A firm that supplies control units to a large maker of radio-controlled models and small robots needs a digital hobby servo. It takes a pulse command, turns a horn to the matching angle and holds it there. The model maker has fixed its mounts, horns and wiring. It reopens terms every year, so bought items should come in common sizes that more than one supplier makes.

The servo works outdoors in dust, dripping water and vibration. Horns get knocked, and owners repair the drive at the bench with a small screwdriver, without soldering.

The maker has a toolroom, plastics and rubber moulding, precision turning, gear cutting, stamping, sheet work and electronics assembly. Its suppliers cover castings, sintered parts, heat treatment, plating, springs, bearings, motors and cable sets.

| Target or limit | Value |
|---|---|
| Yearly volume | 50,000 |
| Stall torque at 6 V | 3.8 kg cm (0.37 N m) |
| Steady torque at 6 V | 0.12 N m |
| Speed at 6 V, no load | 60° in 0.11 s |
| Supply | 4.8 to 6 V, at most 1.5 A at stall |
| Command | 120° of travel for 900 to 2,100 µs |
| Free play at the horn | at most 2.5° |
| Shortest horn arm | 10 mm |
| Panel opening | 36 × 15.5 mm |
| Mounting holes | four of 4.2 mm on 42.2 × 7.3 mm, open outwards by 2.4 mm, for rubber bushes |
| Output axis | 6 mm from the centre of that pattern, along its length |
| Horn fitting | 25-tooth spline, 5.9 mm across, 3.2 mm long; 2.6 mm self-tapping screw |
| Overall height | at most 36 mm |
| Mass with 180 mm lead | at most 30 g |
| Plug | keyed, three sockets at 2.54 mm |
| Protection | IP42 |

---

Heights (z) count from the screw heads under the case. Lengths (x) count from the case's middle, with the output at x = −6. Sizes are in mm.

**What the horn asks of the drive**

1. **Loads.** Stall torque on the shortest horn gives 0.37 N m / 10 mm = 37 N sideways at the spline. Speed asks for 60° / 0.11 s = 545°/s, or 91 rpm. These two figures size the motor, gears and bearings.

2. **Motor and ratio.** A 12 × 12 brushed motor is a common size and fits a 15 wide case. I specify 17,000 rpm unloaded, and 4 mN m and 1.3 A at stall, at 6 V. With gears at 75%, torque needs at least 0.37 / (0.004 × 0.75) = 123:1. Speed allows at most 17,000 / 91 = 187:1. I choose 157.5:1. The board limits current to 1.05 A, so the motor gives 4 × 1.05 / 1.3 = 3.2 mN m and the horn 3.2 × 157.5 × 0.75 = 0.38 N m. After 3 s of stall the limit falls to 0.39 A, which heats the winding by 0.39² × 4.6 Ω = 0.7 W.

**Fitting 157.5:1 into a 15 mm width**

3. **Four meshes, not three.** The opening limits a wheel to about 6.4 tip radius. Three equal meshes need 5.4:1 each. An 8-tooth pinion then drives 43 teeth, so the module is about 12.8 / 45 = 0.28. Four meshes let the output pair have module 0.55, which halves the bending stress for the same force and face.

| Mesh | Teeth | Module | Centres | Wheel face |
|---|---|---|---|---|
| Motor to first | 9:40 | 0.3 | 7.35 | 0.8 |
| First to second | 10:40 | 0.3 | 7.5 | 1.7 |
| Second to third | 8:29 | 0.4 | 7.5 | 2.6 |
| Third to output | 9:22 | 0.55 | 8.55 | 4.4 |

4. **Two pins, one above the motor.** First and third gears share a pin at x = 2.55. The second gear's axis, at x = 10.05, falls almost on the motor's, at 9.9. To stand beside the motor pinion, its pin would have to move aside by 1.75 + 0.65 = 2.4. Even a 15.5 wide case with 0.85 walls leaves the second wheel only 0.75. So a hood over the pinion carries the pin, and the second gear is hollow to clear the hood. Hanging the pin from the top cover would also work, but the gear could then no longer be dropped onto a standing pin. Each wheel lies above the one before, so the gears go on and come off from above.

5. **Plastic gears.** The output gear has about 0.78 cm³. In steel it would weigh 6.1 g instead of 1.1 g, a fifth of the 30 g allowed. The first gear is acetal. The second and output gears are PA6-GF30 and the third is PBT-GF30, so no teeth run on their own plastic. The last mesh carries 0.37 N m / 6.07 mm = 61 N. I estimate that stall uses up most of the output teeth's strength, still to be tested.

6. **Hardened pins.** The two meshes of the third gear push the long pin the same way, with 61 and 28 N. Over 10.55 between deck and cover that bends it by about 139 N mm, or 32 × 139 / (π × 1.4³) = 516 MPa. Soft steel would bend, so the pins are hardened 100Cr6.

**Keeping the shaft free and the angle true**

7. **Ball bearings, not plain bores.** The bearings stand 13.4 apart. With the horn's force at mid-spline, the upper one takes up to 47 N from the horn and 47 N from the gear. A plain 6 mm bore at a friction of 0.2 would lose 94 N × 0.2 × 3 mm = 0.056 N m, 15% of the torque. I use a 6 × 10 × 2.5 above and a 4 × 7 × 2.5 below. The outer rings are pressed into ribs. The gear slips into the inner rings with 0.1 end play, so closing the case does not load the balls.

8. **Sensor on the output.** A sensor driven from an earlier gear would miss the play after it. An 11 mm potentiometer sits directly under the shaft, and crush ribs in the gear's slot grip its flats by 0.08. Gear play then lies inside the control loop. A fin on the gear meets stops at ±95°, before the ends of the 210° track.

**A case loaded from both sides**

9. **Three case parts.** Motor, potentiometer and board enter from below, gears from above. A two-part case with a loose deck would put one more fit between the gear centres and the case. I mould the deck into the middle case instead. A 2 mm dowel and two keys with 0.02 play a side align the top cover, which holds the other ends of pins and shaft.

10. **Walls and screws.** The case is PA6-GF30, 1.8 thick where there is room, 1.3 in the bottom plate and 0.85 at the seams, beside the wheels and over the motor. Four 1.6 × 20 screws pass through both lower parts and reach 4.95 into the top cover.

11. **Board and wires.** The board lies under the potentiometer, beside the motor. Foam squeezed from 2 to 1.4 holds it against ledges. The three sensor wires are 20 long, so the board comes out for soldering. The lead leaves low at the shaft end through a squeezed rubber grommet.

**Making, at 50,000 a year**

- Case parts and four gears: injection moulded. Case walls have 0.5° draft. The bores of the three gears on pins are cored in the insert that forms their teeth, with 0.04 play.
- Motor pinion: brass, turned, then hobbed on its bore.
- Pins: wire, cut, hardened and ground.
- Board: 0.8 thick FR4, with solder pads on both sides; its parts are not drawn.
- Grommet: compression moulded. Pad and label: die cut.
- Bought: motor, potentiometer, bearings, screws, and lead with plug.

**Assembly**

1. Press pins and lower bearing into the empty middle case, over an anvil.
2. Press the pinion onto the motor; glue the motor in from below.
3. Fit the potentiometer with two screws.
4. Solder lead and sensor wires to the board outside the case. Fit board and grommet, then solder the motor wires.
5. Drop in the first, second and third gears.
6. Set the potentiometer to neutral and push in the output gear.
7. Press the upper bearing into the top cover; grease and close.
8. Fit the bottom cover with its pad, drive four screws, test, and label.

For repair, four screws free both covers and the gears lift off. No wire is touched.

Motor and sensor have soldered wires, so they are replaced together with the middle case. It is sold as a spare, with pins, lower bearing, motor, sensor, board and lead in place, all wires soldered and the sensor at neutral. A new output gear comes with it, as the old one's crushed ribs may sit loose on another shaft. The owner moves the other three gears and both covers across.

**Check against the brief**

| Target | Verdict |
|---|---|
| 50,000 a year | Suits the moulds chosen; not costed |
| Stall 0.37 N m | 0.38 calculated; rests on 75% gear efficiency, to be tested |
| Steady 0.12 N m | 4 × 0.39 / 1.3 × 157.5 × 0.75 = 142 N mm, or 0.14 N m, before the motor's own friction; to be tested |
| 60° in 0.11 s | 0.093 s from 17,000 / 157.5 = 108 rpm, before friction; to be tested |
| 4.8 to 6 V, 1.5 A | Met: 1.3 A at stall before the limit acts |
| 120° of travel | Met mechanically, stops at ±95°; pulse response needs the firmware |
| Play 2.5° | About 1.8° estimated; to be tested |
| 10 mm horn arm | 94 N on the upper bearing; to be tested |
| Opening 36 × 15.5 | Body met at 35.5 × 15. The grommet's rim makes 36.2 near the foot, so that end goes in first, tilted |
| Holes, axis, spline, plug | Met: four 4.2 holes on 42.2 × 7.3, open by 2.4; axis 6 from their centre; 25 teeth, 5.9 across and 3.2 long, with a 2.1 hole for the 2.6 screw; bevelled plug, three sockets at 2.54 |
| Height 36 | Met: 32.2 |
| Mass 30 g | Met: 26 g budgeted. Bought parts take about 11 g, and the body, 35.5 × 15 × 27.5 less the motor, would add only 18 g as solid PA6-GF30 |
| IP42 | To be tested; grease alone closes the gap round the shaft |
| Dust, vibration | Not shown: IP42 leaves out fine dust, and the upper bearing has no shields. Both need a trial before release; if dust gets in, the shaft needs a seal |
| Repair without solder | Met: the gears lift off; motor and sensor come ready soldered in the spare middle case |
| Common bought sizes | Met for the bearings; a second source must match the motor's winding, the potentiometer's ears and shaft, and the case screws' small 2.4 heads |

The teeth are the weak point. There is no clutch, so a hard knock on the horn can strip them. The gears are easy to replace, but the point stays open: the buyer must say whether that is enough, and hasn't yet. If not, the output gear needs a slipping clutch. The current limit that protects them depends on firmware that is left out here and must be written before release.

design.py (build123d, millimetres) builds the pieces and their assembly, and ends with product, the parts list, where each made piece names the folder of its shop programs. Its other words: bodies: what moves as one, the first standing still; joins: how the copies of a body hold; joints: a tree, each at 0 in the pose drawn; couples: gears, screws, belts and cables; cables: drawn only; order: each copy with the way it comes from, and how far; show: about six seconds of the product at work; yearly: how many are made in a year; spec: the ratings, loads, sizes and flows of such a product; drives: what moves each axis; tools: tool points with their payload. Part 1 of 2:

FILE: design.py
"""Digital mini servo with plastic gears: 3.8 kg cm and 0.11 s for 60 degrees at 6 V."""
import math
from collections import namedtuple

from build123d import *


# ---- Case. Heights (Z_) count from the screw heads, on which the servo stands.
LENGTH, WIDTH, CORNER_R = 35.5, 15, 1.5
FULL_WALL, DRAFT = 1.8, 0.5  # the case's walls, deck and roof
WALL, FLOOR = 0.85, 0.9  # what is left of them at the seams, beside the wheels and the board, and over and under the motor
Z_UNDERSIDE, Z_LOW_SEAM, Z_SEAM = 1, 2.3, 16.5
SEAM_PLAY, LIP, LIP_H, LEAD_IN = 0.1, 0.8, 0.9, 0.25  # locating lips
DOWEL_X, DOWEL_D, DOWEL_H, DOWEL_DEPTH, DOWEL_GRIP, KEY_L = -14.8, 2, 2, 7.5, 0.04, 2  # a dowel and two keys set the top cover true over the deck
RIB, RIB_H, ROOT_R = 1, 0.9, 0.2
SCREW_X, SCREW_Y, SCREW_D, SCREW_L = 15.95, 5.7, 1.6, 20
HEAD_D, HEAD_H, HEAD_R = 2.4, 1.45, 0.7  # the steps for the heads are shallower, to leave a wall that fills
SCREW_POINT, SCREW_PITCH, SCREW_THREAD_L = (1, 0.6), 0.5, 7
SCREW_HOLE_D, PILOT_D, PILOT_DEPTH, BOSS_R = 1.75, 1.3, 7.5, 1.7  # corner bosses
NOTCH_X, NOTCH_Y = 14.65, 4.4  # the bottom cover steps back round each screw head

# ---- Top cover. Its sloping faces are smooth, without the mould's fine grain
SKIRT_R, EDGE_R, FINE_R = 1.05, 0.3, 0.15
Z_END, Z_STEP, Z_SHOULDER, Z_TOP, Z_FRAME, Z_BOSS = 24.8, 27.2, 28, 28.5, 28.9, 29
SHOULDER_X0, SHOULDER_X1, STEP_RUN = -9.3, 9.1, 0.45
BLOCK_X0, BLOCK_X1, BLOCK_W = -13.2, 14.15, 12.8
BLOCK_SLOPE, BLOCK_LEAN = 60, 3
FRAME_X0, FRAME_X1, FRAME_LEAN = 3, 11.5, 10
RECESS_L, RECESS_W = 7.5, 11.6
LABEL_L, LABEL_W, LABEL_T, LABEL_R = 7.2, 11.3, 0.2, 0.5
TOP_BOSS_D, SHAFT_HOLE_D = 12.2, 6.25
TAB_SPAN, TAB_W, TAB_R, Z_TAB, TAB_T = 48, 14.2, 1, 19.45, 2
MOUNT_X, MOUNT_Y, MOUNT_D, MOUTH_W = 42.2, 7.3, 4.2, 2.4  # mini servo pattern, for rubber grommets
SKIRT_X = 16.75  # the mould's parting steps up to the tabs here

# ---- Gear train
# 40/9 x 40/10 x 29/8 x 22/9 = 158:1, at 75%: 103 rpm at 6 V, and 81 rpm and 0.35 N m at 4.8 V. At 6 V the board's current limit holds it to 0.37 N m.
# Only the first gear can do without glass. The wheels' tips clear the rounds of the pinions' roots even in a tight, warm mesh.
PRESSURE_ANGLE, BACKLASH = 20, 0.06  # the teeth are thinned for it; the centres are not spread
Gear = namedtuple("Gear", "module count shift tip root")  # tip and root are radii
MOTOR_PINION, FIRST_WHEEL = Gear(0.3, 9, 0.45, 1.75, 1.07), Gear(0.3, 40, -0.45, 6.17, 5.52)
FIRST_PINION, SECOND_WHEEL = Gear(0.3, 10, 0.5, 1.92, 1.24), Gear(0.3, 40, -0.5, 6.15, 5.5)
SECOND_PINION, THIRD_WHEEL = Gear(0.4, 8, 0.5, 2.14, 1.25), Gear(0.4, 29, -0.25, 6.13, 5.26)
THIRD_PINION, OUTPUT_WHEEL = Gear(0.55, 9, 0.05, 3.12, 1.94), Gear(0.55, 22, 0, 6.42, 5.31)
FIRST_FACE, SECOND_FACE, THIRD_FACE, OUTPUT_FACE = 0.8, 1.7, 2.6, 4.4
GAP = 0.2  # between mouldings that pass each other
GEAR_FLOAT, WHEEL_GAP = 0.15, 0.3  # end play on the pins; wheels that overlap stay twice as far apart
LONG_PIN_D, LONG_PIN_L, SHORT_PIN_D, SHORT_PIN_L, SPIGOT_D = 1.4, 15, 1.3, 11.5, 1
PIN_CHAMFER, PIN_BOSS_D, THRUST_D = 0.15, 3.4, 2.4
# Fits, on the diameter. Gear bores are cored by a ground pin in the insert that forms the teeth.
BORE_PLAY, PILOT_PLAY = 0.04, 0.02  # gears on their pins, and the short pin in the cover; the motor's nose and the cover's keys
SEAT_PLAY, PIN_GRIP = 0.01, 0.01  # journals, the potentiometer's bush and the long pin's upper end; the pins in the deck
FIT, CRUSH, CRUSH_R = 0.1, 0.09, 0.4  # a loose pocket; the narrow ribs of a bearing's seat
GATE_R, GATE_DIMPLE_D, GATE_DIMPLE_H = 4.3, 1.2, 0.15  # the three gates of each gear on a pin lie sunk in its underside


def centres(pinion, wheel):
    return round(pinion.module * ((pinion.count + wheel.count) / 2 + pinion.shift + wheel.shift), 2)


OUTPUT_X = -6
MIDDLE_X = OUTPUT_X + centres(THIRD_PINION, OUTPUT_WHEEL)
SECOND_X = MIDDLE_X + centres(FIRST_PINION, SECOND_WHEEL)
MOTOR_X = MIDDLE_X + centres(MOTOR_PINION, FIRST_WHEEL)
# Each wheel lies over the one before, so the gears drop onto their pins in turn, and lift off again.
Z_DECK_UNDER = 14
Z_DECK = Z_DECK_UNDER + WALL
Z_FIRST = Z_DECK + GAP
Z_SECOND = Z_FIRST + FIRST_FACE + WHEEL_GAP
Z_THIRD = Z_SECOND + SECOND_FACE + WHEEL_GAP
Z_OUTPUT = Z_THIRD + THIRD_FACE + WHEEL_GAP
Z_GEAR_TOP, Z_SECOND_TOP = Z_OUTPUT + OUTPUT_FACE, Z_OUTPUT
COLLAR_H = 0.15  # the third gear stands on the first by a plain collar, inside the pinion's roots
Z_PIN_TOP = 27.55
CUP_R, WEB_T = 3.4, 0.8  # the second wheel is hollow over the hood
HOOD_R, Z_HOOD_ROOF, Z_HOOD_TOP = 3.1, Z_PIN_TOP - SHORT_PIN_L, Z_SECOND + SECOND_FACE - WEB_T  # the hood over the motor pinion carries the short pin

# ---- Output shaft: the standard 25-tooth servo spline
SPLINE_TEETH, SPLINE_D, SPLINE_ROOT_D, SPLINE_END_R, Z_SPLINE_END = 25, 5.9, 5.5, 0.8, 32.2
SPLINE_FOOT, SPLINE_LAND = 0.42, 0.12  # half a tooth's width at its foot and its tip, in pitches
HORN_HOLE_D, HORN_HOLE_DEPTH = 2.1, 14  # for a 2.6 self-tapping horn screw; it goes on down to core wheel and hub
# The bearings stand 13.4 apart. Their outer rings are pressed into cover and deck; the output gear slips into both inner rings,
# and its two shoulders keep the bearings in their seats.
UPPER_BEARING, LOWER_BEARING = (6, 10, 2.5), (4, 7, 2.5)  # bore, outside, width
RING_T, RING_RELIEF, SHOULDER_D, HUB_D, SEAT_WALL = 0.55, 0.1, 6.7, 4.4, 1.2
Z_SEAT, Z_LOWER_SEAT, SHAFT_FLOAT = 28.2, 12.3, 0.1  # the shaft's end play keeps the case screws' force off the balls
Z_UPPER_BEARING = Z_SEAT - UPPER_BEARING[2]
TRAVEL, STOP_ANGLE = 60, 95  # each way: commanded, and to the hard stops
LUG_R, LUG_W, STOP_T = 5.2, 2.2, 2.4  # the stop lug, a fin along the hub, and its stops on the deck

SLIP, END_PLAY = 0.02, 0.05  # inside the bought units
MOTOR_D, MOTOR_L, MOTOR_NOSE_D, MOTOR_NOSE_H, MOTOR_SHAFT_D = 12, 12, 4, 0.5, 1
ARMATURE_D, ARMATURE_L, COMMUTATOR_D, CAN_END = 8, 7, 2.6, 0.9
MOTOR_LUG_Y, MOTOR_LUG = 4.2, (5.7, 0.9, 0.25)  # the lugs leave the end cap towards the board: reach from the axis, width, thickness
PINION_FACE, PINION_BORE, PINION_LEAD, Z_PINION = 1.2, 0.95, 0.08, 14.7
Z_MOTOR_BACK = Z_DECK_UNDER - MOTOR_L
POT_D, POT_H, POT_BUSH_D, POT_BUSH_H, POT_SHAFT_D, POT_FLATS = 11, 3.6, 5, 0.6, 2, 1.2
SLOT_GRIP, SLOT_RIB_R, SLOT_RIB_L = 0.08, 0.15, 1.5  # fine crush ribs at the closed end of the output gear's slot, across the shaft's flats
POT_EAR_R, POT_EAR_ANGLE, POT_EAR_W, POT_EAR_T, POT_SCREW_D, POT_SCREW_L = 7.3, -30, 3.4, 0.6, 1.7, 5  # two ears of its steel back plate
POT_SCREW_HEAD, POT_SCREW_POINT = (3.2, 1.4), (0.3, 1.4)
POT_LUG_Y, POT_LUG_PITCH, POT_LUG_DROP, POT_LUG = -0.7, 1.5, 0.4, (6.6, 0.9, 0.3)
Z_POT_FACE, Z_POT_SHAFT_END = Z_LOWER_SEAT - FLOOR, 15.2
Z_POT_BACK = Z_POT_FACE - POT_H
Z_POT_PILOT = Z_POT_BACK + POT_SCREW_L + 0.6
BOARD_L, BOARD_W, BOARD_T, BOARD_R, BOARD_X, Z_BOARD = 16.8, 12.6, 0.8, 0.8, -5.7, 4.5
POST_PITCH, POST_L = 13.4, 1
LEAD_PAD_X, LEAD_PAD_PITCH, MOTOR_PAD_X, POT_PAD_X, POT_PAD_PITCH = -6.8, 1.5, 6.8, 6.8, 1.5  # solder pads, from the board's middle
PAD_L, PAD_W, PAD_T, PAD_R, PAD_X = 7, 3, 2, 0.5, -5  # the foam pad holds the board on its ledges
Z_PAD = Z_BOARD - 0.7 * PAD_T  # squeezed by 30%
CORE_D, CORE_PITCH, MOTOR_WIRE_D, POT_WIRE_D = 1.1, 1.12, 0.8, 0.6
Z_LEAD, Z_MOTOR_WIRE = Z_BOARD - CORE_D / 2, Z_BOARD - MOTOR_WIRE_D / 2
GROMMET_W, GROMMET_H, GROMMET_RIM, GROMMET_FLANGE = 5.2, 3.3, 0.8, 0.9
GROMMET_SQUEEZE, GROMMET_HOLE_D = 0.45, 1  # about a fifth of the rubber round the cores
PLUG_L, PLUG_W, PLUG_T, PLUG_PITCH, PLUG_X = 14, 7.9, 2.6, 2.54, -9  # JR servo plug
PLUG_BEVEL, PLUG_ENTRY, PLUG_SOCKET, PLUG_WINDOW = 0.6, (4, 1.6, 1.6), (12, 0.9, 0.9), (3, 1.5, 0.8)
LEAD_BEND_R, LEAD_SWEEP_R, POT_LOOP_R, POT_WIRE_RAMP = 4.5, 9, 1.95, 4.2

TAPER = math.tan(math.radians(DRAFT))
FOOT_INSET = (Z_SEAM - Z_LOW_SEAM) * TAPER  # the middle case narrows by this towards the bottom cover
Z_BAY_TOP = Z_DECK - FULL_WALL
GROMMET_X = -LENGTH / 2 + FOOT_INSET + WALL / 2
UP = (Align.CENTER, Align.CENTER, Align.MIN)
DOWN = (Align.CENTER, Align.CENTER, Align.MAX)


def level(z):
    return Plane.XY.offset(z)


def corners():
    return GridLocations(2 * SCREW_X, 2 * SCREW_Y, 2, 2)


def pot_ears():
    return PolarLocations(POT_EAR_R, 2, POT_EAR_ANGLE, rotate=False)


def gear_gates():
    return PolarLocations(GATE_R, 3)


def polar(radius, angle):
    return radius * math.cos(angle), radius * math.sin(angle)


def outline(inset=0, radius=CORNER_R):
    with BuildSketch(mode=Mode.PRIVATE) as plan:
        RectangleRounded(LENGTH - 2 * inset, WIDTH - 2 * inset, radius)
    return plan.sketch


def room_plan(inset):
    """The inside of a case part: its outline less the walls and the four screw bosses."""
    with BuildSketch(mode=Mode.PRIVATE) as plan:
        Rectangle(LENGTH - 2 * inset, WIDTH - 2 * inset)
        with GridLocations(2 * (SCREW_X + BOSS_R), 2 * (SCREW_Y + BOSS_R), 2, 2):
            RectangleRounded(4 * BOSS_R, 4 * BOSS_R, BOSS_R, mode=Mode.SUBTRACT)
    return plan.sketch


def drafted(plan, z_from, z_to, angle=DRAFT):
    """A plan extruded from one height to another, its walls leaning in on the way."""
    with BuildPart(mode=Mode.PRIVATE) as prism:
        with BuildSketch(level(z_from)):
            add(plan)
        extrude(amount=z_to - z_from)
        walls = prism.faces().filter_by(Axis.Z, reverse=True)
        draft(walls, Plane((0, 0, z_from), z_dir=(0, 0, z_to - z_from)), angle)
    return prism.part


def teeth(gear, tooth_at=0, gap_at=None):
    """Involute teeth with fully rounded roots: a tooth points along tooth_at, or a gap along gap_at."""
    module, count, shift, tip, root = gear
    alpha, step = math.radians(PRESSURE_ANGLE), 2 * math.pi / count
    base = module * count / 2 * math.cos(alpha)

    def roll(radius):
        return math.sqrt(max(radius ** 2 - base ** 2, 0))

    def half(radius):  # half a tooth, as an angle; under the base circle the flank is radial
        at_base = (math.pi / 2 + 2 * shift * math.tan(alpha) - BACKLASH / 2 / module) / count + math.tan(alpha) - alpha
        return at_base - roll(radius) / base + math.atan(roll(radius) / base)

    centre, gap = root, step / 2 - half(base)
    for _ in range(30):  # the root's round touches the root circle and both flanks
        radial = centre * math.cos(gap) < base
        round_r = centre * math.sin(gap) if radial else base * (step / 2 - half(centre))
        centre = root + round_r
    foot = centre * math.cos(gap) if radial else math.hypot(base, roll(centre) - round_r)
    flank = [math.hypot(base, roll(foot) + (roll(tip) - roll(foot)) * (k / 6) ** 0.7) for k in range(7)]
    first = math.radians(tooth_at) if gap_at is None else math.radians(gap_at) + step / 2
    with BuildSketch(mode=Mode.PRIVATE) as plan:
        with BuildLine():
            for at in (first + k * step for k in range(count)):
                for side in (-1, 1):
                    Spline(*(polar(r, at + side * half(r)) for r in flank))
                    if radial:
                        Line(polar(foot, at + side * half(foot)), polar(base, at + side * half(base)))
                Line(polar(tip, at - half(tip)), polar(tip, at + half(tip)))
                ThreePointArc(polar(foot, at + half(foot)), polar(root, at + step / 2), polar(foot, at + step - half(foot)))
        make_face()
    return plan.sketch


def turned(*points, x=0):
    """A body of revolution about an upright axis at x, from (radius, height) points."""
    with BuildPart(mode=Mode.PRIVATE) as body:
        with BuildSketch(Plane.XZ):
            with Locations((x, 0)):
                Polygon(*points, align=None)
        revolve(axis=Axis((x, 0, 0), (0, 0, 1)))
    return body.part


def seat(diameter, z_mouth, z_floor, lead=PIN_CHAMFER, x=0):
    """The room of a round seat, with a lead-in at its mouth."""
    r, way = diameter / 2, math.copysign(lead, z_floor - z_mouth)
    return turned((0, z_mouth), (r + lead, z_mouth), (r, z_mouth + way), (r, z_floor), (0, z_floor), x=x)


def ribbed_seat(diameter, grip, z_mouth, z_floor, x):
    """The room of a round seat whose six narrow ribs take up the mould's scatter, and centre what is pushed in."""
    with BuildPart(mode=Mode.PRIVATE) as room:
        with BuildSketch(level(z_mouth)):
            with Locations((x, 0)):
                Circle((diameter + BORE_PLAY) / 2)
                with PolarLocations((diameter - grip) / 2 + CRUSH_R, 6, 30):
                    Circle(CRUSH_R, mode=Mode.SUBTRACT)
        extrude(amount=z_floor - z_mouth)
        add(seat(diameter - FIT, z_mouth, z_floor, LEAD_IN, x))
    return room.part


def bearing_seat(bearing, z_mouth, z_floor):
    """The room for an outer ring on the output's axis, with a shoulder that touches this ring only."""
    diameter = bearing[1]
    with BuildPart(mode=Mode.PRIVATE) as room:
        add(ribbed_seat(diameter, CRUSH, z_mouth, z_floor, OUTPUT_X))
        with BuildSketch(level(z_floor)):
            with Locations((OUTPUT_X, 0)):
                Circle(diameter / 2 - RING_T)
        extrude(amount=math.copysign(RING_RELIEF, z_floor - z_mouth))
    return room.part


def bore(pin_d, z_low, z_high):
    """A gear's running bore, with a lead-in at the end that finds the pin."""
    return seat(pin_d + BORE_PLAY, z_low, z_high, FIT)


def gate_dimples():
    """Sinks for the gates' scars, in a gear's underside."""
    with BuildPart(mode=Mode.PRIVATE) as dimples:
        with gear_gates():
            Cylinder(GATE_DIMPLE_D / 2, GATE_DIMPLE_H, align=UP)
    return dimples.part


def shoulders(inset=0):
    """The top cover's full-width body with its sloping shoulders, or what lies so far inside it."""
    end, low = LENGTH / 2, Z_SEAM - 2
    with BuildPart(mode=Mode.PRIVATE) as body:
        with BuildSketch(Plane.XZ):
            Polygon((-end - 2, low), (end + 2, low), (end + 2, Z_END), (end, Z_END), (SHOULDER_X1 + STEP_RUN, Z_STEP),
                    (SHOULDER_X1, Z_SHOULDER), (SHOULDER_X0, Z_SHOULDER), (-end, Z_END), (-end - 2, Z_END), align=None)
            if inset:
                offset(amount=-inset, kind=Kind.INTERSECTION)
        extrude(amount=WIDTH, both=True)
    return body.part


def raised_block(inset=0):
    """The narrower block on the shoulders, with the label's frame, or what lies so far inside it."""
    low, high = Z_END - 1 - 2 * inset, Z_FRAME + 1
    run = (Z_TOP - low) / math.tan(math.radians(BLOCK_SLOPE))
    side, lean = BLOCK_W / 2 - inset, math.tan(math.radians(BLOCK_LEAN))
    flare = (Z_FRAME - Z_TOP) * math.tan(math.radians(FRAME_LEAN))
    frame = [] if inset else [(FRAME_X1 + flare, Z_TOP), (FRAME_X1, Z_FRAME), (FRAME_X0, Z_FRAME), (FRAME_X0 - flare, Z_TOP)]
    with BuildPart(mode=Mode.PRIVATE) as block:
        with BuildSketch(Plane.XZ):
            Polygon((BLOCK_X0 - run, low), (BLOCK_X1 + run, low), (BLOCK_X1, Z_TOP), *frame, (BLOCK_X0, Z_TOP), align=None)
            if inset:
                offset(amount=-inset, kind=Kind.INTERSECTION)
        extrude(amount=WIDTH, both=True)
        with BuildSketch(Plane.YZ):
            foot, top = side + (Z_TOP - low) * lean, side + (Z_TOP - high) * lean
            Polygon((-foot, low), (foot, low), (top, high), (-top, high), align=None)
        extrude(amount=LENGTH, both=True, mode=Mode.INTERSECT)
        if not inset:
            fillet(block.edges().filter_by(lambda e: e.center().Z > low + 0.1), FINE_R)
    return block.part


def cover_room(inset):
    """What lies so far inside the top cover's walls and roof."""
    with BuildPart(mode=Mode.PRIVATE) as room:
        add(shoulders(inset))
        add(raised_block(inset))
        add(drafted(outline(inset, EDGE_R), Z_SEAM, Z_BOSS), mode=Mode.INTERSECT)
    return room.part


def tabs():
    """Both mounting tabs, each with two open holes and a fillet along its root."""
    z_top = Z_TAB + TAB_T
    root_x = LENGTH / 2 - (z_top + ROOT_R - Z_SEAM) * TAPER
    with BuildPart(mode=Mode.PRIVATE) as pair:
        with BuildSketch(level(Z_TAB)) as plan:
            RectangleRounded(TAB_SPAN, TAB_W, TAB_R)
            with GridLocations(MOUNT_X, MOUNT_Y, 2, 2):
                Circle(MOUNT_D / 2, mode=Mode.SUBTRACT)
            with GridLocations(TAB_SPAN, MOUNT_Y, 2, 2):
                Rectangle(TAB_SPAN - MOUNT_X, MOUTH_W, mode=Mode.SUBTRACT)
            fillet(plan.vertices().filter_by(lambda v: abs(v.X) > MOUNT_X / 2 and abs(v.Y) < MOUNT_Y / 2 + MOUNT_D / 2), EDGE_R)
        extrude(amount=TAB_T)
        with BuildSketch(Plane.XZ):
            with Locations((0, z_top)):
                Rectangle(2 * (root_x + ROOT_R), ROOT_R, align=(Align.CENTER, Align.MIN))
            with Locations((0, z_top + ROOT_R)), GridLocations(2 * (root_x + ROOT_R), 1, 2, 1):
                Circle(ROOT_R, mode=Mode.SUBTRACT)
        extrude(amount=WIDTH / 2 - CORNER_R, both=True)
        Box(2 * SKIRT_X, WIDTH, Z_TOP, align=UP, mode=Mode.SUBTRACT)
    return pair.part


def make_top_cover():
    ring_r, z_ring = UPPER_BEARING[1] / 2 + SEAT_WALL, Z_UPPER_BEARING + SHAFT_FLOAT
    z_long_boss, z_short_boss, z_rib = Z_GEAR_TOP + GEAR_FLOAT, Z_SECOND_TOP + GEAR_FLOAT, Z_TOP - FULL_WALL - RIB_H
    with BuildPart() as inside:  # the gear room
        Box(LENGTH, WIDTH, Z_THIRD + GAP, align=UP)  # the walls are thin only round the lips and the wheels
        for x, wheel, z_top in ((OUTPUT_X, OUTPUT_WHEEL, z_ring), (MIDDLE_X, THIRD_WHEEL, Z_OUTPUT + GAP)):
            with Locations((x, 0, z_top)):
                Cone(wheel.tip + WHEEL_GAP + (z_top - Z_SEAM) * TAPER, wheel.tip + WHEEL_GAP, z_top - Z_SEAM, align=DOWN)
        add(cover_room(FULL_WALL))
        add(drafted(room_plan(WALL), Z_SEAM, Z_TOP), mode=Mode.INTERSECT)
        with BuildSketch(mode=Mode.PRIVATE) as boss:  # boss for the dowel
            SlotCenterPoint((-LENGTH / 2, 0), (DOWEL_X, 0), DOWEL_D + 2 * FLOOR)
        add(drafted(boss.sketch, Z_TOP, Z_SEAM), mode=Mode.SUBTRACT)
        with BuildSketch(level(z_ring)):  # bearing ring, joined to both walls
            with Locations((OUTPUT_X, 0)):
                Circle(ring_r)
                Rectangle(ring_r, WIDTH)
        extrude(amount=Z_TOP - z_ring, mode=Mode.SUBTRACT)
        for x, z_boss, z_web in ((MIDDLE_X, z_long_boss, z_rib), (SECOND_X, z_short_boss, z_short_boss + WHEEL_GAP)):
            with BuildSketch(mode=Mode.PRIVATE) as boss:  # a boss for each pin
                with Locations((x, 0)):
                    Circle(PIN_BOSS_D / 2)
            add(drafted(boss.sketch, Z_TOP, z_boss), mode=Mode.SUBTRACT)
            with BuildSketch(mode=Mode.PRIVATE) as web:  # and a web that takes the teeth's push to both walls
                with Locations((x, 0)):
                    Rectangle(RIB + GAP, WIDTH)
            add(drafted(web.sketch, Z_TOP, z_web), mode=Mode.SUBTRACT)
        with BuildSketch(level(z_rib)):  # a rib from the ring to both bosses
            with Locations((OUTPUT_X, 0)):
                Rectangle(SECOND_X - OUTPUT_X, RIB, align=(Align.MIN, Align.CENTER))
        extrude(amount=Z_TOP - z_rib, mode=Mode.SUBTRACT)
    with BuildPart() as cover:
        add(drafted(outline(), Z_SEAM, Z_BOSS))
        add(shoulders(), mode=Mode.INTERSECT)
        fillet(cover.edges().filter_by(lambda e: e.bounding_box().min.Z > Z_END - 0.1), EDGE_R)
        add(raised_block())
        with BuildSketch(level(Z_TOP)):  # round boss
            with Locations((OUTPUT_X, 0)):
                Circle(TOP_BOSS_D / 2)
        extrude(amount=Z_BOSS - Z_TOP, taper=FRAME_LEAN)
        fillet(cover.edges().group_by(Axis.Z)[-1], FINE_R)
        with BuildSketch(level(Z_TOP)):  # label recess
            with Locations(((FRAME_X0 + FRAME_X1) / 2, 0)):
                RectangleRounded(RECESS_L, RECESS_W, EDGE_R)
        extrude(amount=Z_FRAME - Z_TOP, mode=Mode.SUBTRACT)
        with BuildSketch(level(Z_SEAM)):  # skirts under the tabs
            add(outline(radius=SKIRT_R))
            Rectangle(2 * SKIRT_X, 2 * WIDTH, mode=Mode.SUBTRACT)
        extrude(amount=Z_TAB + TAB_T - Z_SEAM)
        add(tabs())
        add(inside.part, mode=Mode.SUBTRACT)
        with Locations((OUTPUT_X, 0, Z_SEAT)):
            Cylinder(SHAFT_HOLE_D / 2, Z_BOSS - Z_SEAT, align=UP, mode=Mode.SUBTRACT)
        # Seats for the bearing, the pins, the dowel and the screws
        add(bearing_seat(UPPER_BEARING, z_ring, Z_SEAT), mode=Mode.SUBTRACT)
        for x, seat_d, z_boss in ((MIDDLE_X, LONG_PIN_D + SEAT_PLAY, z_long_boss), (SECOND_X, SHORT_PIN_D + BORE_PLAY, z_short_boss)):
            add(seat(seat_d, z_boss, Z_PIN_TOP + GEAR_FLOAT, GAP, x), mode=Mode.SUBTRACT)
        add(ribbed_seat(DOWEL_D, DOWEL_GRIP, Z_SEAM, Z_SEAM + DOWEL_DEPTH, DOWEL_X), mode=Mode.SUBTRACT)
        with corners():
            add(seat(PILOT_D, Z_SEAM, Z_SEAM + PILOT_DEPTH, GAP), mode=Mode.SUBTRACT)
    return cover.part


def hood_room():
    """The motor pinion's room under the hood; in the deck it is the pilot for the motor's nose."""
    return seat(MOTOR_NOSE_D + PILOT_PLAY, Z_DECK_UNDER, Z_HOOD_ROOF, FINE_R, MOTOR_X)


def make_middle_case():
    pocket_r, pot_r, z_ledge = (MOTOR_D + FIT) / 2, POT_D / 2 + GAP, Z_BOARD + BOARD_T
    rib_root = LIP + 2 * (Z_DECK_UNDER - Z_BOARD) * TAPER
    wall_y, first_room, z_lip = WIDTH / 2 - WALL, FIRST_WHEEL.tip + GAP, Z_SEAM + LIP_H
    z_pin_foot = Z_PIN_TOP - LONG_PIN_L
    with BuildPart() as below:  # the bays for motor, potentiometer and board
        add(drafted(room_plan(FOOT_INSET + WALL), Z_LOW_SEAM, Z_BAY_TOP))
        with BuildSketch(mode=Mode.PRIVATE) as sides:  # the side walls step in over the board, and are its ledges
            Rectangle(LENGTH, WIDTH)
            Rectangle(LENGTH, WIDTH - 2 * (FULL_WALL + FOOT_INSET), mode=Mode.SUBTRACT)
        for side in sides.faces():
            add(drafted(side, Z_BAY_TOP, z_ledge), mode=Mode.SUBTRACT)
        with Locations((OUTPUT_X, 0, Z_BAY_TOP)):  # they keep clear of the potentiometer
            Cone(pot_r + (Z_BAY_TOP - z_ledge) * TAPER, pot_r, Z_BAY_TOP - z_ledge, align=DOWN)
        with BuildSketch(mode=Mode.PRIVATE) as end:  # and the end wall over the grommet
            with Locations((-LENGTH / 2, 0)):
                Rectangle(2 * (FULL_WALL + FOOT_INSET), WIDTH)
        add(drafted(end.sketch, Z_BAY_TOP, Z_LOW_SEAM + GROMMET_H + GROMMET_RIM + GAP), mode=Mode.SUBTRACT)
        with BuildSketch(mode=Mode.PRIVATE) as pocket:  # the motor's pocket is closed all round, by a curved partition on the board's side
            with Locations((MOTOR_X, 0)):
                Circle(pocket_r + rib_root)
                with Locations((-0.6 * pocket_r - rib_root, 0)):
                    Rectangle(LENGTH, WIDTH, align=(Align.MIN, Align.CENTER))
        add(drafted(pocket.sketch, Z_BAY_TOP, Z_BOARD + GAP), mode=Mode.SUBTRACT)
        for x, radius, z_end in ((MIDDLE_X, PIN_BOSS_D / 2, z_pin_foot - FLOOR), (OUTPUT_X, LOWER_BEARING[1] / 2 + SEAT_WALL, Z_POT_FACE)):
            with BuildSketch(mode=Mode.PRIVATE) as boss:  # bosses for the long pin and the lower bearing
                with Locations((x, 0)):
                    Circle(radius)
            add(drafted(boss.sketch, Z_BAY_TOP, z_end), mode=Mode.SUBTRACT)
        with BuildSketch(mode=Mode.PRIVATE) as bosses:  # the potentiometer's two screw bosses, each with a web to its wall
            for ear in pot_ears().local_locations:
                x, y = OUTPUT_X + ear.position.X, ear.position.Y
                with Locations((x, y)):
                    Circle(POT_EAR_W / 2)
                SlotCenterPoint((x, math.copysign(WIDTH / 2, y)), (x, y), 2 * RIB)
        for boss in bosses.faces():
            add(drafted(boss, Z_BAY_TOP, Z_POT_BACK + POT_EAR_T), mode=Mode.SUBTRACT)
        with Locations((MOTOR_X, 0, Z_DECK_UNDER)):
            Cone(pocket_r + (Z_DECK_UNDER - Z_LOW_SEAM) * TAPER, pocket_r, Z_DECK_UNDER - Z_LOW_SEAM, align=DOWN)
    with BuildPart() as on_deck:
        with BuildSketch(level(Z_DECK)):
            with Locations((BOSS_R + 1 - SCREW_X, 0)), GridLocations(1, 2 * (wall_y - SEAM_PLAY) - LIP, 1, 2):  # lips behind the seam
                Rectangle(SCREW_X - BOSS_R - 1 + MIDDLE_X - first_room / 2, LIP, align=(Align.MIN, Align.CENTER))
            with Locations(((MIDDLE_X + SECOND_X) / 2, 0)), GridLocations(1, 2 * wall_y - 2 * PILOT_PLAY - LIP, 1, 2):  # close keys between the wheels
                Rectangle(KEY_L, LIP)
        extrude(amount=z_lip - Z_DECK)
        chamfer(on_deck.edges().group_by(Axis.Z)[-1], GAP)
        with BuildSketch(level(Z_DECK)):  # the two hard stops for the output gear's lug
            with Locations(Location((OUTPUT_X, 0), 180 - STOP_ANGLE)):
                with Locations((LOWER_BEARING[1] / 2, -LUG_W / 2)):
                    Rectangle(WIDTH / 2, STOP_T, align=(Align.MIN, Align.MAX))
            mirror(about=Plane.XZ)
            Rectangle(LENGTH, 2 * wall_y - LIP, mode=Mode.INTERSECT)
        extrude(amount=z_lip - Z_DECK)
        with Locations((SECOND_X, 0, Z_DECK)):  # the hood, with its thrust face for the second gear
            Cylinder(HOOD_R, Z_HOOD_TOP - GEAR_FLOAT - Z_DECK, align=UP)
            Cylinder(THRUST_D / 2, Z_HOOD_TOP - Z_DECK, align=UP)
        with Locations((MIDDLE_X, 0, Z_DECK)):  # nothing stands over the first wheel
            Cylinder(first_room, z_lip - Z_DECK, align=UP, mode=Mode.SUBTRACT)
            Cylinder(PIN_BOSS_D / 2, Z_FIRST - Z_DECK, align=UP)
        r, z_end = DOWEL_D / 2, Z_SEAM + DOWEL_H
        add(turned((0, Z_DECK), (r + LEAD_IN, Z_DECK), (r + LEAD_IN, Z_SEAM - LEAD_IN), (r, Z_SEAM), (r, z_end - EDGE_R), (r - EDGE_R, z_end), (0, z_end), x=DOWEL_X))
    with BuildPart() as case:
        add(drafted(outline(), Z_SEAM, Z_LOW_SEAM))
        add(below.part, mode=Mode.SUBTRACT)
        # Gear deck
        with BuildSketch(level(Z_DECK)):
            add(room_plan(WALL + SEAM_PLAY))
            with Locations((DOWEL_X, 0)):  # a rib ties the dowel to the end wall
                Rectangle(LENGTH, RIB, align=(Align.MAX, Align.CENTER), mode=Mode.SUBTRACT)
        extrude(amount=Z_SEAM - Z_DECK, mode=Mode.SUBTRACT)
        add(on_deck.part)
        add(hood_room(), mode=Mode.SUBTRACT)
        add(bearing_seat(LOWER_BEARING, Z_DECK, Z_LOWER_SEAT), mode=Mode.SUBTRACT)
        add(seat(POT_BUSH_D + SEAT_PLAY, Z_POT_FACE, Z_LOWER_SEAT, FINE_R, OUTPUT_X), mode=Mode.SUBTRACT)
        with pot_ears():
            add(seat(PILOT_D, Z_POT_BACK + POT_EAR_T, Z_POT_PILOT, GAP, OUTPUT_X), mode=Mode.SUBTRACT)
        add(seat(LONG_PIN_D - PIN_GRIP, Z_FIRST, z_pin_foot, FIT, MIDDLE_X), mode=Mode.SUBTRACT)
        add(seat(SPIGOT_D - PIN_GRIP, Z_HOOD_TOP, Z_HOOD_ROOF, FIT / 2, SECOND_X), mode=Mode.SUBTRACT)
        with Locations(level(Z_LOW_SEAM)), corners():
            Cylinder(SCREW_HOLE_D / 2, Z_SEAM - Z_LOW_SEAM, align=UP, mode=Mode.SUBTRACT)
        with BuildSketch(Plane.YZ.offset(GROMMET_X)):  # notch for the lead
            with Locations((0, Z_LOW_SEAM)):
                Trapezoid(GROMMET_W, GROMMET_H, 90 - DRAFT * 2, align=(Align.CENTER, Align.MIN))
        extrude(amount=WALL, both=True, mode=Mode.SUBTRACT)
    return case.part


def make_bottom_cover():
    lip_y, lip_x = WIDTH / 2 - FOOT_INSET - WALL - SEAM_PLAY - LIP / 2, BOSS_R + SEAM_PLAY - SCREW_X
    with BuildPart() as cover:
        with BuildSketch(level(Z_UNDERSIDE)):
            add(outline(FOOT_INSET, CORNER_R - FOOT_INSET))
        extrude(amount=Z_LOW_SEAM - Z_UNDERSIDE)
        with BuildSketch(level(Z_UNDERSIDE)):  # steps for the screw heads
            with GridLocations(LENGTH, WIDTH, 2, 2):
                RectangleRounded(LENGTH - 2 * NOTCH_X, WIDTH - 2 * NOTCH_Y, HEAD_D / 2)
        extrude(amount=HEAD_H - Z_UNDERSIDE, mode=Mode.SUBTRACT)
        fillet(cover.edges().group_by(Axis.Z)[0], EDGE_R)
        with BuildSketch(level(Z_LOW_SEAM)):  # locating lips, from the screw bosses to the motor
            with Locations((lip_x, 0)), GridLocations(1, 2 * lip_y, 1, 2):
                Rectangle(MOTOR_X - MOTOR_D / 3 - lip_x, LIP, align=(Align.MIN, Align.CENTER))
        extrude(amount=LIP_H)
        chamfer(cover.edges().group_by(Axis.Z)[-1], FINE_R)
        with BuildSketch(level(Z_LOW_SEAM)):  # posts that back the board in a knock
            with Locations((BOARD_X, 0)):
                with GridLocations(POST_PITCH, 2 * lip_y, 2, 2):
                    Rectangle(POST_L, LIP)
        extrude(amount=Z_BOARD - GAP - Z_LOW_SEAM)
        with BuildSketch(level(Z_LOW_SEAM)):  # ribs under the foam pad
            with Locations((PAD_X, 0)):
                with GridLocations(1, PAD_W - RIB, 1, 2):
                    SlotOverall(PAD_L, RIB)
        extrude(amount=Z_PAD - Z_LOW_SEAM)
        # The motor's end sits in this recess, whose floor keeps the nose in its pilot
        add(seat(MOTOR_D + GAP, Z_LOW_SEAM, Z_UNDERSIDE + FLOOR, FINE_R, MOTOR_X), mode=Mode.SUBTRACT)
        with Locations(level(HEAD_H)), corners():
            Cylinder(SCREW_HOLE_D / 2, Z_LOW_SEAM - HEAD_H, align=UP, mode=Mode.SUBTRACT)
    return cover.part


def make_output_gear():
    z_shoulder, z_spline, z_end = Z_UPPER_BEARING - SHAFT_FLOAT - Z_OUTPUT, Z_BOSS - Z_OUTPUT, Z_SPLINE_END - Z_OUTPUT
    z_foot, z_hub, z_journal = Z_LOWER_SEAT - Z_OUTPUT, Z_LOWER_SEAT + LOWER_BEARING[2] - Z_OUTPUT, Z_SEAT - Z_OUTPUT
    upper_r, lower_r = ((bearing[0] - SEAT_PLAY) / 2 for bearing in (UPPER_BEARING, LOWER_BEARING))
    neck_r, hub_r, hole_r, step = SPLINE_D / 2 + SLIP, HUB_D / 2 - z_hub * TAPER, HORN_HOLE_D / 2, 2 * math.pi / SPLINE_TEETH
    with BuildPart() as spline:
        with BuildSketch(level(z_spline)):
            tooth = ((SPLINE_ROOT_D, -SPLINE_FOOT), (SPLINE_D, -SPLINE_LAND), (SPLINE_D, SPLINE_LAND), (SPLINE_ROOT_D, SPLINE_FOOT))
            Polygon(*(polar(d / 2, (k + part) * step) for k in range(SPLINE_TEETH) for d, part in tooth), align=None)
        extrude(amount=z_end - z_spline)
        with BuildPart(mode=Mode.INTERSECT) as blank:
            Cylinder(neck_r, z_end, align=UP)
            fillet(blank.edges().group_by(Axis.Z)[-1], SPLINE_END_R)
    z_slot_end = Z_POT_SHAFT_END + WHEEL_GAP - Z_OUTPUT
    with BuildPart() as slot:  # it drives the potentiometer
        with BuildSketch(level(z_foot)):
            Circle((POT_SHAFT_D + GAP) / 2)
            Rectangle(LENGTH, POT_FLATS + FIT, mode=Mode.INTERSECT)
        extrude(amount=z_slot_end - z_foot)
        with BuildSketch(level(z_slot_end)):  # ribs grip the shaft's flats, and let it find its place along them
            with GridLocations(POT_FLATS, POT_FLATS - SLOT_GRIP + 2 * SLOT_RIB_R, 2, 2):
                Circle(SLOT_RIB_R)
        extrude(amount=-SLOT_RIB_L, mode=Mode.SUBTRACT)
        with BuildSketch(level(z_foot)):  # lead-in
            RectangleRounded(POT_SHAFT_D + GAP + 2 * EDGE_R, POT_FLATS + 2 * EDGE_R, 2 * EDGE_R)
        extrude(amount=2 * EDGE_R, taper=30)
    with BuildPart() as gear:
        with BuildSketch():
            add(teeth(OUTPUT_WHEEL, gap_at=0))
        extrude(amount=OUTPUT_FACE)
        # Journal and shoulder for each bearing
        add(turned((0, OUTPUT_FACE), (SHOULDER_D / 2, OUTPUT_FACE), (SHOULDER_D / 2, z_shoulder), (upper_r, z_shoulder), (upper_r, z_journal),
                   (neck_r, z_journal + LEAD_IN), (neck_r, z_spline), (0, z_spline)))
        add(turned((0, z_foot), (lower_r - LEAD_IN, z_foot), (lower_r, z_foot + LEAD_IN), (lower_r, z_hub), (HUB_D / 2, z_hub),
                   (hub_r, -FINE_R), (hub_r + FINE_R, 0), (0, 0)))
        add(spline.part)
        with BuildSketch(mode=Mode.PRIVATE) as lug:  # stop lug
            Rectangle(LUG_R, LUG_W, align=(Align.MAX, Align.CENTER))
        add(drafted(lug.sketch, 0, Z_DECK + WHEEL_GAP - Z_OUTPUT))
        add(turned((0, z_end), (hole_r + EDGE_R, z_end), (hole_r, z_end - EDGE_R), (hole_r - HORN_HOLE_DEPTH * TAPER, z_end - HORN_HOLE_DEPTH),
                   (0, z_end - HORN_HOLE_DEPTH)), mode=Mode.SUBTRACT)  # for the horn's screw
        add(slot.part, mode=Mode.SUBTRACT)
    return gear.part


def make_first_gear():
    height = Z_THIRD - COLLAR_H - Z_FIRST
    with BuildPart() as gear:
        with BuildSketch():
            add(teeth(FIRST_WHEEL, gap_at=0))
        extrude(amount=FIRST_FACE)
        with BuildSketch(level(FIRST_FACE)):
            add(teeth(FIRST_PINION))
        extrude(amount=height - FIRST_FACE)
        add(bore(LONG_PIN_D, 0, height), mode=Mode.SUBTRACT)
        add(gate_dimples(), mode=Mode.SUBTRACT)
    return gear.part


def make_second_gear():
    z_thrust, height = Z_HOOD_TOP - Z_SECOND, Z_SECOND_TOP - Z_SECOND
    with BuildPart() as gear:
        with BuildSketch():
            add(teeth(SECOND_WHEEL, gap_at=180))
        extrude(amount=SECOND_FACE)
        with BuildSketch(level(SECOND_FACE)):
            add(teeth(SECOND_PINION, 180))
        extrude(amount=height - SECOND_FACE)
        add(turned((0, 0), (CUP_R, 0), (CUP_R, z_thrust - ROOT_R), (CUP_R - ROOT_R, z_thrust), (0, z_thrust)), mode=Mode.SUBTRACT)
        add(bore(SHORT_PIN_D, z_thrust, height), mode=Mode.SUBTRACT)
        add(gate_dimples(), mode=Mode.SUBTRACT)
    return gear.part


def make_third_gear():
    height = Z_GEAR_TOP - Z_THIRD
    with BuildPart() as gear:
        with BuildSketch():
            add(teeth(THIRD_WHEEL, gap_at=0))
        extrude(amount=THIRD_FACE)
        with BuildSketch(level(THIRD_FACE)):
            add(teeth(THIRD_PINION, 180))
        extrude(amount=height - THIRD_FACE)
        Cylinder(THRUST_D / 2, COLLAR_H, align=DOWN)
        add(bore(LONG_PIN_D, -COLLAR_H, height), mode=Mode.SUBTRACT)
        add(gate_dimples(), mode=Mode.SUBTRACT)
    return gear.part


def make_motor_pinion():
    with BuildPart() as pinion:
        with BuildSketch():
            add(teeth(MOTOR_PINION))
        extrude(amount=PINION_FACE)
        add(seat(PINION_BORE, 0, PINION_FACE, PINION_LEAD), mode=Mode.SUBTRACT)
    return pinion.part


def make_long_pin():
    with BuildPart() as pin:
        Cylinder(LONG_PIN_D / 2, LONG_PIN_L, align=UP)
        chamfer(pin.edges().filter_by(GeomType.CIRCLE), PIN_CHAMFER)
    return pin.part


def make_short_pin():  # its shoulder stops on the hood, clear of the motor's shaft
    with BuildPart() as pin:
        Cylinder(SPIGOT_D / 2, SHORT_PIN_L, align=UP)
        with Locations((0, 0, SHORT_PIN_L)):
            Cylinder(SHORT_PIN_D / 2, Z_PIN_TOP - Z_HOOD_TOP, align=DOWN)
        chamfer(pin.edges().group_by(Axis.Z)[-1], PIN_CHAMFER)
        chamfer(pin.edges().group_by(Axis.Z)[0], FIT)
    return pin.part


def make_label():
    with BuildPart() as label:
        with BuildSketch():
            RectangleRounded(LABEL_L, LABEL_W, LABEL_R)
        extrude(amount=LABEL_T)
    return label.part


def make_board():
    with BuildPart() as board:
        with BuildSketch():
            RectangleRounded(BOARD_L, BOARD_W, BOARD_R)
        extrude(amount=BOARD_T)
    return board.part


def make_insulating_pad():
    with BuildPart() as pad:
        with BuildSketch():
            RectangleRounded(PAD_L, PAD_W, PAD_R)
        extrude(amount=PAD_T)
    return pad.part


def grommet_slot():
    with BuildSketch(mode=Mode.PRIVATE) as slot:
        with Locations((0, Z_LEAD - Z_LOW_SEAM)):
            Rectangle(2 * CORE_PITCH, GROMMET_HOLE_D / 2)  # the ribbon's webs
            with GridLocations(CORE_PITCH, 1, 3, 1):
                Circle(GROMMET_HOLE_D / 2)
    return slot.sketch


def make_grommet():
    neck = (WALL + FIT) / 2
    with BuildPart() as grommet:
        with BuildSketch(Plane.YZ):  # the neck is squeezed in the case's notch, and grips the lead
            Rectangle(GROMMET_W + GROMMET_SQUEEZE, GROMMET_H + GROMMET_SQUEEZE, align=(Align.CENTER, Align.MIN))
        extrude(amount=neck, both=True)
        with BuildSketch(Plane.YZ.offset(neck), Plane.YZ.offset(-neck - GROMMET_FLANGE)) as flanges:
            Rectangle(GROMMET_W + 2 * GROMMET_RIM, GROMMET_H + GROMMET_RIM, align=(Align.CENTER, Align.MIN))
            fillet(flanges.vertices().group_by(Axis.Y)[-1], GROMMET_RIM)
        extrude(amount=GROMMET_FLANGE)
        with BuildSketch(Plane.YZ):
            add(grommet_slot())
        extrude(amount=neck + GROMMET_FLANGE, both=True, mode=Mode.SUBTRACT)
    return grommet.part


# ---- Bought parts
def pan_screw(diameter, length, head_d, head_h, tip_d, point):
    r, slot = diameter / 2, diameter / 4
    with BuildPart() as screw:
        Cylinder(head_d / 2, head_h, align=UP)
        fillet(screw.edges().group_by(Axis.Z)[-1], HEAD_R)
        add(turned((0, -length), (tip_d / 2, -length), (r, point - length), (r, 0), (0, 0)))
        with BuildSketch(level(head_h)):  # cross recess PH0
            Rectangle(diameter, slot)
            Rectangle(slot, diameter)
        extrude(amount=-r, mode=Mode.SUBTRACT)
    return screw.part


def make_case_screw():
    return pan_screw(SCREW_D, SCREW_L, HEAD_D, HEAD_H, *SCREW_POINT)


def make_pot_screw():
    return pan_screw(POT_SCREW_D, POT_SCREW_L, *POT_SCREW_HEAD, *POT_SCREW_POINT)


def inner_ring(bearing):
    bore, _, wide = bearing
    with BuildPart() as ring:
        with BuildSketch():
            Circle(bore / 2 + RING_T - RING_RELIEF)
            Circle(bore / 2, mode=Mode.SUBTRACT)
        extrude(amount=wide)
    return ring.part


def outer_ring(bearing):
    bore, outside, wide = bearing
    near, land, far, sunk = bore / 2 + RING_T - RING_RELIEF + SLIP, outside / 2 - RING_T, outside / 2, RING_RELIEF
    return turned((near, sunk), (land, sunk), (land, 0), (far, 0), (far, wide), (land, wide), (land, wide - sunk), (near, wide - sunk))


def make_upper_bearing_inner():
    return inner_ring(UPPER_BEARING)


def make_upper_bearing_outer():
    return outer_ring(UPPER_BEARING)


def make_lower_bearing_inner():
    return inner_ring(LOWER_BEARING)


def make_lower_bearing_outer():
    return outer_ring(LOWER_BEARING)


def make_motor():
    with BuildPart() as motor:
        Cylinder(MOTOR_D / 2, MOTOR_L, align=DOWN)
        fillet(motor.edges().filter_by(GeomType.CIRCLE), 0.5)
        Cylinder(MOTOR_NOSE_D / 2, MOTOR_NOSE_H, align=UP)
        with Locations((0, 0, Z_MOTOR_WIRE - Z_DECK_UNDER)), GridLocations(1, 2 * MOTOR_LUG_Y, 1, 2):
            Box(*MOTOR_LUG, align=(Align.MAX, Align.CENTER, Align.CENTER))
        with Locations((0, 0, GAP - MOTOR_L)):
            Cylinder(MOTOR_SHAFT_D / 2 + SLIP, MOTOR_L + MOTOR_NOSE_H, align=UP, mode=Mode.SUBTRACT)
        with Locations((0, 0, -CAN_END)):  # the armature's room between the magnets
            Cylinder(ARMATURE_D / 2 + GAP, ARMATURE_L + 2 * GAP, align=DOWN, mode=Mode.SUBTRACT)
            Cylinder(COMMUTATOR_D / 2 + GAP, MOTOR_L - 2 * CAN_END, align=DOWN, mode=Mode.SUBTRACT)
    return motor.part


def make_motor_rotor():
    with BuildPart() as shaft:
        with Locations((0, 0, GAP + END_PLAY - MOTOR_L)):
            Cylinder(MOTOR_SHAFT_D / 2, Z_PINION + PINION_FACE - Z_MOTOR_BACK - GAP - END_PLAY, align=UP)
        chamfer(shaft.edges().group_by(Axis.Z)[-1], 0.1)
        with BuildSketch(level(-CAN_END - GAP)):  # three wound poles
            Circle(ARMATURE_D / 2)
            with PolarLocations(ARMATURE_D / 2, 3):
                Rectangle(ARMATURE_D / 2, 0.7, mode=Mode.SUBTRACT)
        extrude(amount=-ARMATURE_L)
        with Locations((0, 0, -CAN_END - GAP)):
            Cylinder(COMMUTATOR_D / 2, MOTOR_L - 2 * (CAN_END + GAP), align=DOWN)
    return shaft.part


def make_potentiometer():
    with BuildPart() as pot:
        Cylinder(POT_D / 2, POT_H, align=DOWN)
        Cylinder(POT_BUSH_D / 2, POT_BUSH_H, align=UP)
        chamfer(pot.edges().group_by(Axis.Z)[-1], FINE_R)
        with BuildSketch(level(-POT_H)):  # the back plate's ears
            SlotCenterToCenter(2 * POT_EAR_R, POT_EAR_W, rotation=POT_EAR_ANGLE)
            with pot_ears():
                Circle(POT_SCREW_D / 2 + 0.1, mode=Mode.SUBTRACT)
        extrude(amount=POT_EAR_T)
        with Locations((0, POT_LUG_Y, -POT_LUG_DROP)), GridLocations(1, POT_LUG_PITCH, 1, 3):  # solder lugs
            Box(*POT_LUG, align=(Align.MAX, Align.CENTER, Align.CENTER))
        with Locations((0, 0, POT_EAR_T - POT_H)):
            Cylinder(POT_SHAFT_D / 2 + SLIP, POT_H + POT_BUSH_H, align=UP, mode=Mode.SUBTRACT)
    return pot.part


def make_pot_shaft():
    z_start, z_end = POT_EAR_T + END_PLAY - POT_H, Z_POT_SHAFT_END - Z_POT_FACE
    with BuildPart() as shaft:
        with BuildSketch(level(z_start)):
            Circle(POT_SHAFT_D / 2)
        extrude(amount=z_end - z_start)
        with Locations((0, 0, POT_BUSH_H)), GridLocations(1, POT_FLATS + 1, 1, 2):
            Box(POT_SHAFT_D, 1, z_end - POT_BUSH_H, align=UP, mode=Mode.SUBTRACT)
        chamfer(shaft.edges().group_by(Axis.Z)[-1], LEAD_IN)
    return shaft.part


def make_plug():
    with BuildPart() as plug:
        Box(PLUG_L, PLUG_W, PLUG_T, align=(Align.MIN, Align.CENTER, Align.MIN))
        chamfer(plug.edges().filter_by(Axis.X).group_by(Axis.Z)[0], PLUG_BEVEL)  # the keying bevels
        with GridLocations(1, PLUG_PITCH, 1, 3):
            with Locations((0, 0, PLUG_T / 2)):  # wire entries
                Box(*PLUG_ENTRY, mode=Mode.SUBTRACT)
            with Locations((PLUG_L, 0, PLUG_T / 2)):  # sockets for 0.64 square pins
                Box(*PLUG_SOCKET, mode=Mode.SUBTRACT)
            with Locations((PLUG_L / 2, 0, PLUG_T)):  # latch windows
                Box(*PLUG_WINDOW, mode=Mode.SUBTRACT)
    return plug.part

# ---- Wires
def lead_core(k):
    x, y = GROMMET_X - WALL / 2 - GROMMET_FLANGE - GAP, k * CORE_PITCH
    tight, wide, z_plug = LEAD_BEND_R - y, LEAD_SWEEP_R - y, PLUG_T / 2
    sweep_x, plug_y = x - LEAD_BEND_R + LEAD_SWEEP_R, LEAD_BEND_R + LEAD_SWEEP_R - k * PLUG_PITCH
    return [["case", point, way] for point, way in (
        ([BOARD_X + LEAD_PAD_X + 0.3, k * LEAD_PAD_PITCH, Z_LEAD], [-1, 0, 0]),
        ([GROMMET_X + WALL / 2 + GROMMET_FLANGE + GAP, y, Z_LEAD], [-1, 0, 0]),
        ([x, y, Z_LEAD], [-1, 0, 0]),
        ([x - tight, LEAD_BEND_R, Z_LEAD], [0, 1, 0]),
        ([sweep_x, LEAD_BEND_R + wide, z_plug], [1, 0, 0]),
        ([PLUG_X, plug_y, z_plug], [1, 0, 0]),
        ([PLUG_X + 2, plug_y, z_plug], [1, 0, 0]))]


def motor_wire(side):
    # From the motor's lug to its pad under the board: both ends lie open to the iron until the bottom cover goes on
    return [["case", [x, side * MOTOR_LUG_Y, Z_MOTOR_WIRE], [-1, 0, 0]] for x in (MOTOR_X - MOTOR_LUG[0], BOARD_X + MOTOR_PAD_X)]


def pot_wire(k):
    # 20 long, from the lug round under the potentiometer: the board comes out 11 past the case's rim, for the iron and the driver
    x, y, x_pad = OUTPUT_X - POT_LUG[0], POT_LUG_Y + k * POT_LUG_PITCH, BOARD_X + POT_PAD_X
    high, low = Z_POT_FACE - POT_LUG_DROP, Z_BOARD + BOARD_T + POT_WIRE_D / 2
    z_run = high - 2 * POT_LOOP_R
    return [["case", point, way] for point, way in (
        ([x, y, high], [-1, 0, 0]), ([x - POT_LOOP_R, y, high - POT_LOOP_R], [0, 0, -1]), ([x, y, z_run], [1, 0, 0]),
        ([x_pad - POT_WIRE_RAMP, k * POT_PAD_PITCH, z_run], [1, 0, 0]),
        ([x_pad, k * POT_PAD_PITCH, low], [1, 0, 0]))]


if __name__ == "__main__":
    case_screw, pot_screw = make_case_screw(), make_pot_screw()
    assembly = Compound(children=[
        Location() * make_middle_case(),  # Middle case-1
        Location() * make_top_cover(),  # Top cover-1
        Location() * make_bottom_cover(),  # Bottom cover-1
        *[place * Location((0, 0, HEAD_H), (180, 0, 0)) * case_screw for place in corners().local_locations],  # Case screw
        Location(((FRAME_X0 + FRAME_X1) / 2, 0, Z_TOP)) * make_label(),  # Label-1
        Location((OUTPUT_X, 0, Z_OUTPUT)) * make_output_gear(),  # Output gear-1
        Location((MIDDLE_X, 0, Z_THIRD)) * make_third_gear(),  # Third gear-1
        Location((SECOND_X, 0, Z_SECOND)) * make_second_gear(),  # Second gear-1
        Location((MIDDLE_X, 0, Z_FIRST)) * make_first_gear(),  # First gear-1
        Location((MOTOR_X, 0, Z_PINION), (0, 0, 180)) * make_motor_pinion(),  # Motor pinion-1
        Location((MIDDLE_X, 0, Z_PIN_TOP - LONG_PIN_L)) * make_long_pin(),  # Long pin-1
        Location((SECOND_X, 0, Z_PIN_TOP - SHORT_PIN_L)) * make_short_pin(),  # Short pin-1
        Location((OUTPUT_X, 0, Z_UPPER_BEARING)) * make_upper_bearing_inner(),  # Upper bearing inner-1
        Location((OUTPUT_X, 0, Z_UPPER_BEARING)) * make_upper_bearing_outer(),  # Upper bearing outer-1
        Location((OUTPUT_X, 0, Z_LOWER_SEAT)) * make_lower_bearing_inner(),  # Lower bearing inner-1
        Location((OUTPUT_X, 0, Z_LOWER_SEAT)) * make_lower_bearing_outer(),  # Lower bearing outer-1
        Location((MOTOR_X, 0, Z_DECK_UNDER)) * make_motor(),  # Motor-1
        Location((MOTOR_X, 0, Z_DECK_UNDER)) * make_motor_rotor(),  # Motor rotor-1
        Location((OUTPUT_X, 0, Z_POT_FACE)) * make_potentiometer(),  # Potentiometer-1
        Location((OUTPUT_X, 0, Z_POT_FACE)) * make_pot_shaft(),  # Pot shaft-1
        *[place * Location((OUTPUT_X, 0, Z_POT_BACK), (180, 0, 0)) * pot_screw for place in pot_ears().local_locations],  # Pot screw
        Location((BOARD_X, 0, Z_BOARD)) * make_board(),  # Board-1
        Location((PAD_X, 0, Z_PAD)) * make_insulating_pad(),  # Insulating pad-1
        Location((GROMMET_X, 0, Z_LOW_SEAM)) * make_grommet(),  # Grommet-1
        Location((PLUG_X, LEAD_BEND_R + LEAD_SWEEP_R, 0)) * make_plug(),  # Plug-1
    ])

MOTOR = "brushed DC motor 12 x 12 mm, 6 V, 17000 rpm, 4 mN m and 1.3 A at stall, knurled shaft"
POT = "servo potentiometer 5 kOhm, 210 degrees, 11 mm, on a steel plate with two ears"
UPPER, LOWER = "ball bearing MR106 6x10x2.5", "ball bearing MR74ZZ 4x7x2.5"
CASE = {"material": "PA6-GF30", "finish": "#2e2d32 plastic"}
WHITE = "#f4f1ec plastic"
RATED_TORQUE, STALL_TORQUE, SPEED = 0.12, 0.37, 545  # N m, and degrees a second, at 6 V
ABOVE, BELOW = [0, 0, 1], [0, 0, -1]


def hinge(name, x, z, **more):
    return {"name": name, "type": "hinge", "on": "case", "moves": name, "at": [x, 0, z], "axis": ABOVE, **more}


def mesh(follows, drive, pinion, wheel, between):
    return {"follows": follows, "drive": drive, "ratio": -wheel.count / pinion.count, "between": between}


product = {
    "name": "Digital mini servo",
    "yearly": 50000,
    "pieces": {
        "Top cover": {"folder": "top_cover", **CASE},
        "Middle case": {"folder": "middle_case", **CASE},
        "Bottom cover": {"folder": "bottom_cover", **CASE},
        "Output gear": {"folder": "output_gear", "material": "PA6-GF30", "finish": WHITE},
        "Third gear": {"folder": "third_gear", "material": "PBT-GF30", "finish": WHITE},
        "Second gear": {"folder": "second_gear", "material": "PA6-GF30", "finish": WHITE},
        "First gear": {"folder": "first_gear", "material": "acetal (POM)", "finish": WHITE},
        "Motor pinion": {"folder": "motor_pinion", "material": "brass C360", "finish": "brass"},
        "Long pin": {"folder": "long_pin", "material": "bearing steel 100Cr6", "finish": "steel"},
        "Short pin": {"folder": "short_pin", "material": "bearing steel 100Cr6", "finish": "steel"},
        "Board": {"folder": "board", "material": "FR4", "finish": "green plastic"},
        "Grommet": {"folder": "grommet", "material": "rubber NBR", "finish": "black rubber"},
        "Insulating pad": {"folder": "insulating_pad", "material": "foam", "finish": "dark grey plastic"},
        "Label": {"folder": "label", "material": "PET", "finish": "#e2506a plastic"},
        "Case screw": {"bought": "thread-forming screw 1.6 x 20, small pan head, cross recess", "material": "steel", "finish": "blackened steel", "grams": 0.33,
                       "threads": [{"male": True, "d": SCREW_D, "pitch": -SCREW_PITCH, "from": [0, 0, SCREW_THREAD_L - SCREW_L], "to": [0, 0, -SCREW_L]}]},
        "Pot screw": {"bought": "TAPPING 1.7x5"},
        "Upper bearing inner": {"bought": UPPER, "material": "steel", "finish": "steel", "grams": 0.2},
        "Upper bearing outer": {"bought": UPPER, "material": "steel", "finish": "steel", "grams": 0.35},
        "Lower bearing inner": {"bought": LOWER, "material": "steel", "finish": "steel", "grams": 0.1},
        "Lower bearing outer": {"bought": LOWER, "material": "steel", "finish": "steel", "grams": 0.25},
        "Motor": {"bought": MOTOR, "material": "steel", "finish": "zinc steel", "grams": 3.8},
        "Motor rotor": {"bought": MOTOR, "material": "steel", "finish": "steel", "grams": 1.5},
        "Potentiometer": {"bought": POT, "material": "steel", "finish": "#2f6b52 plastic", "grams": 1.1},  # half of it is the steel plate
        "Pot shaft": {"bought": POT, "material": "brass", "finish": "brass", "grams": 0.2},
        "Plug": {"bought": "JR servo plug, 3 sockets at 2.54 mm, 6 V 3 A, on its 26 AWG lead of 180 mm", "material": "plastic", "finish": "black plastic", "grams": 2},
    },
    "bodies": {
        "case": ["Middle case-1"],
        "output": ["Output gear-1", "Upper bearing inner-1", "Lower bearing inner-1", "Pot shaft-1"],
        "third gear": ["Third gear-1"],
        "second gear": ["Second gear-1"],
        "first gear": ["First gear-1"],
        "rotor": ["Motor rotor-1", "Motor pinion-1"],
    },
    "joins": [
        ["Motor pinion-1", "Motor rotor-1", "press"],
        ["Motor-1", "Middle case-1", "glue"],
        ["Long pin-1", "Middle case-1", "press"],
        ["Short pin-1", "Middle case-1", "press"],
        ["Lower bearing outer-1", "Middle case-1", "press"],
        ["Upper bearing outer-1", "Top cover-1", "press"],
        ["Pot shaft-1", "Output gear-1", "press"],
        ["Insulating pad-1", "Bottom cover-1", "glue"],  # pad and label are self-adhesive
        ["Label-1", "Top cover-1", "glue"],
    ],
    "joints": [
        hinge("output", OUTPUT_X, Z_UPPER_BEARING, range=[-TRAVEL, TRAVEL]),  # as commanded; by hand it turns on to the hard stops
        hinge("third gear", MIDDLE_X, Z_OUTPUT),
        hinge("second gear", SECOND_X, Z_THIRD),
        hinge("first gear", MIDDLE_X, Z_SECOND),
        hinge("rotor", MOTOR_X, Z_DECK_UNDER),
    ],
    "couples": [
        mesh("third gear", "output", THIRD_PINION, OUTPUT_WHEEL, ["Third gear-1", "Output gear-1"]),
        mesh("second gear", "third gear", SECOND_PINION, THIRD_WHEEL, ["Second gear-1", "Third gear-1"]),
        mesh("first gear", "second gear", FIRST_PINION, SECOND_WHEEL, ["First gear-1", "Second gear-1"]),
        mesh("rotor", "first gear", MOTOR_PINION, FIRST_WHEEL, ["Motor pinion-1", "First gear-1"]),
    ],
    "drives": [{"joint": "output", "by": ["Motor-1", "Motor rotor-1"], "rated": RATED_TORQUE, "peak": STALL_TORQUE, "speed": SPEED, "brake": False}],
    "tools": [{"on": "Output gear-1", "at": [OUTPUT_X, 0, Z_SPLINE_END], "payload_kg": 1.2}],
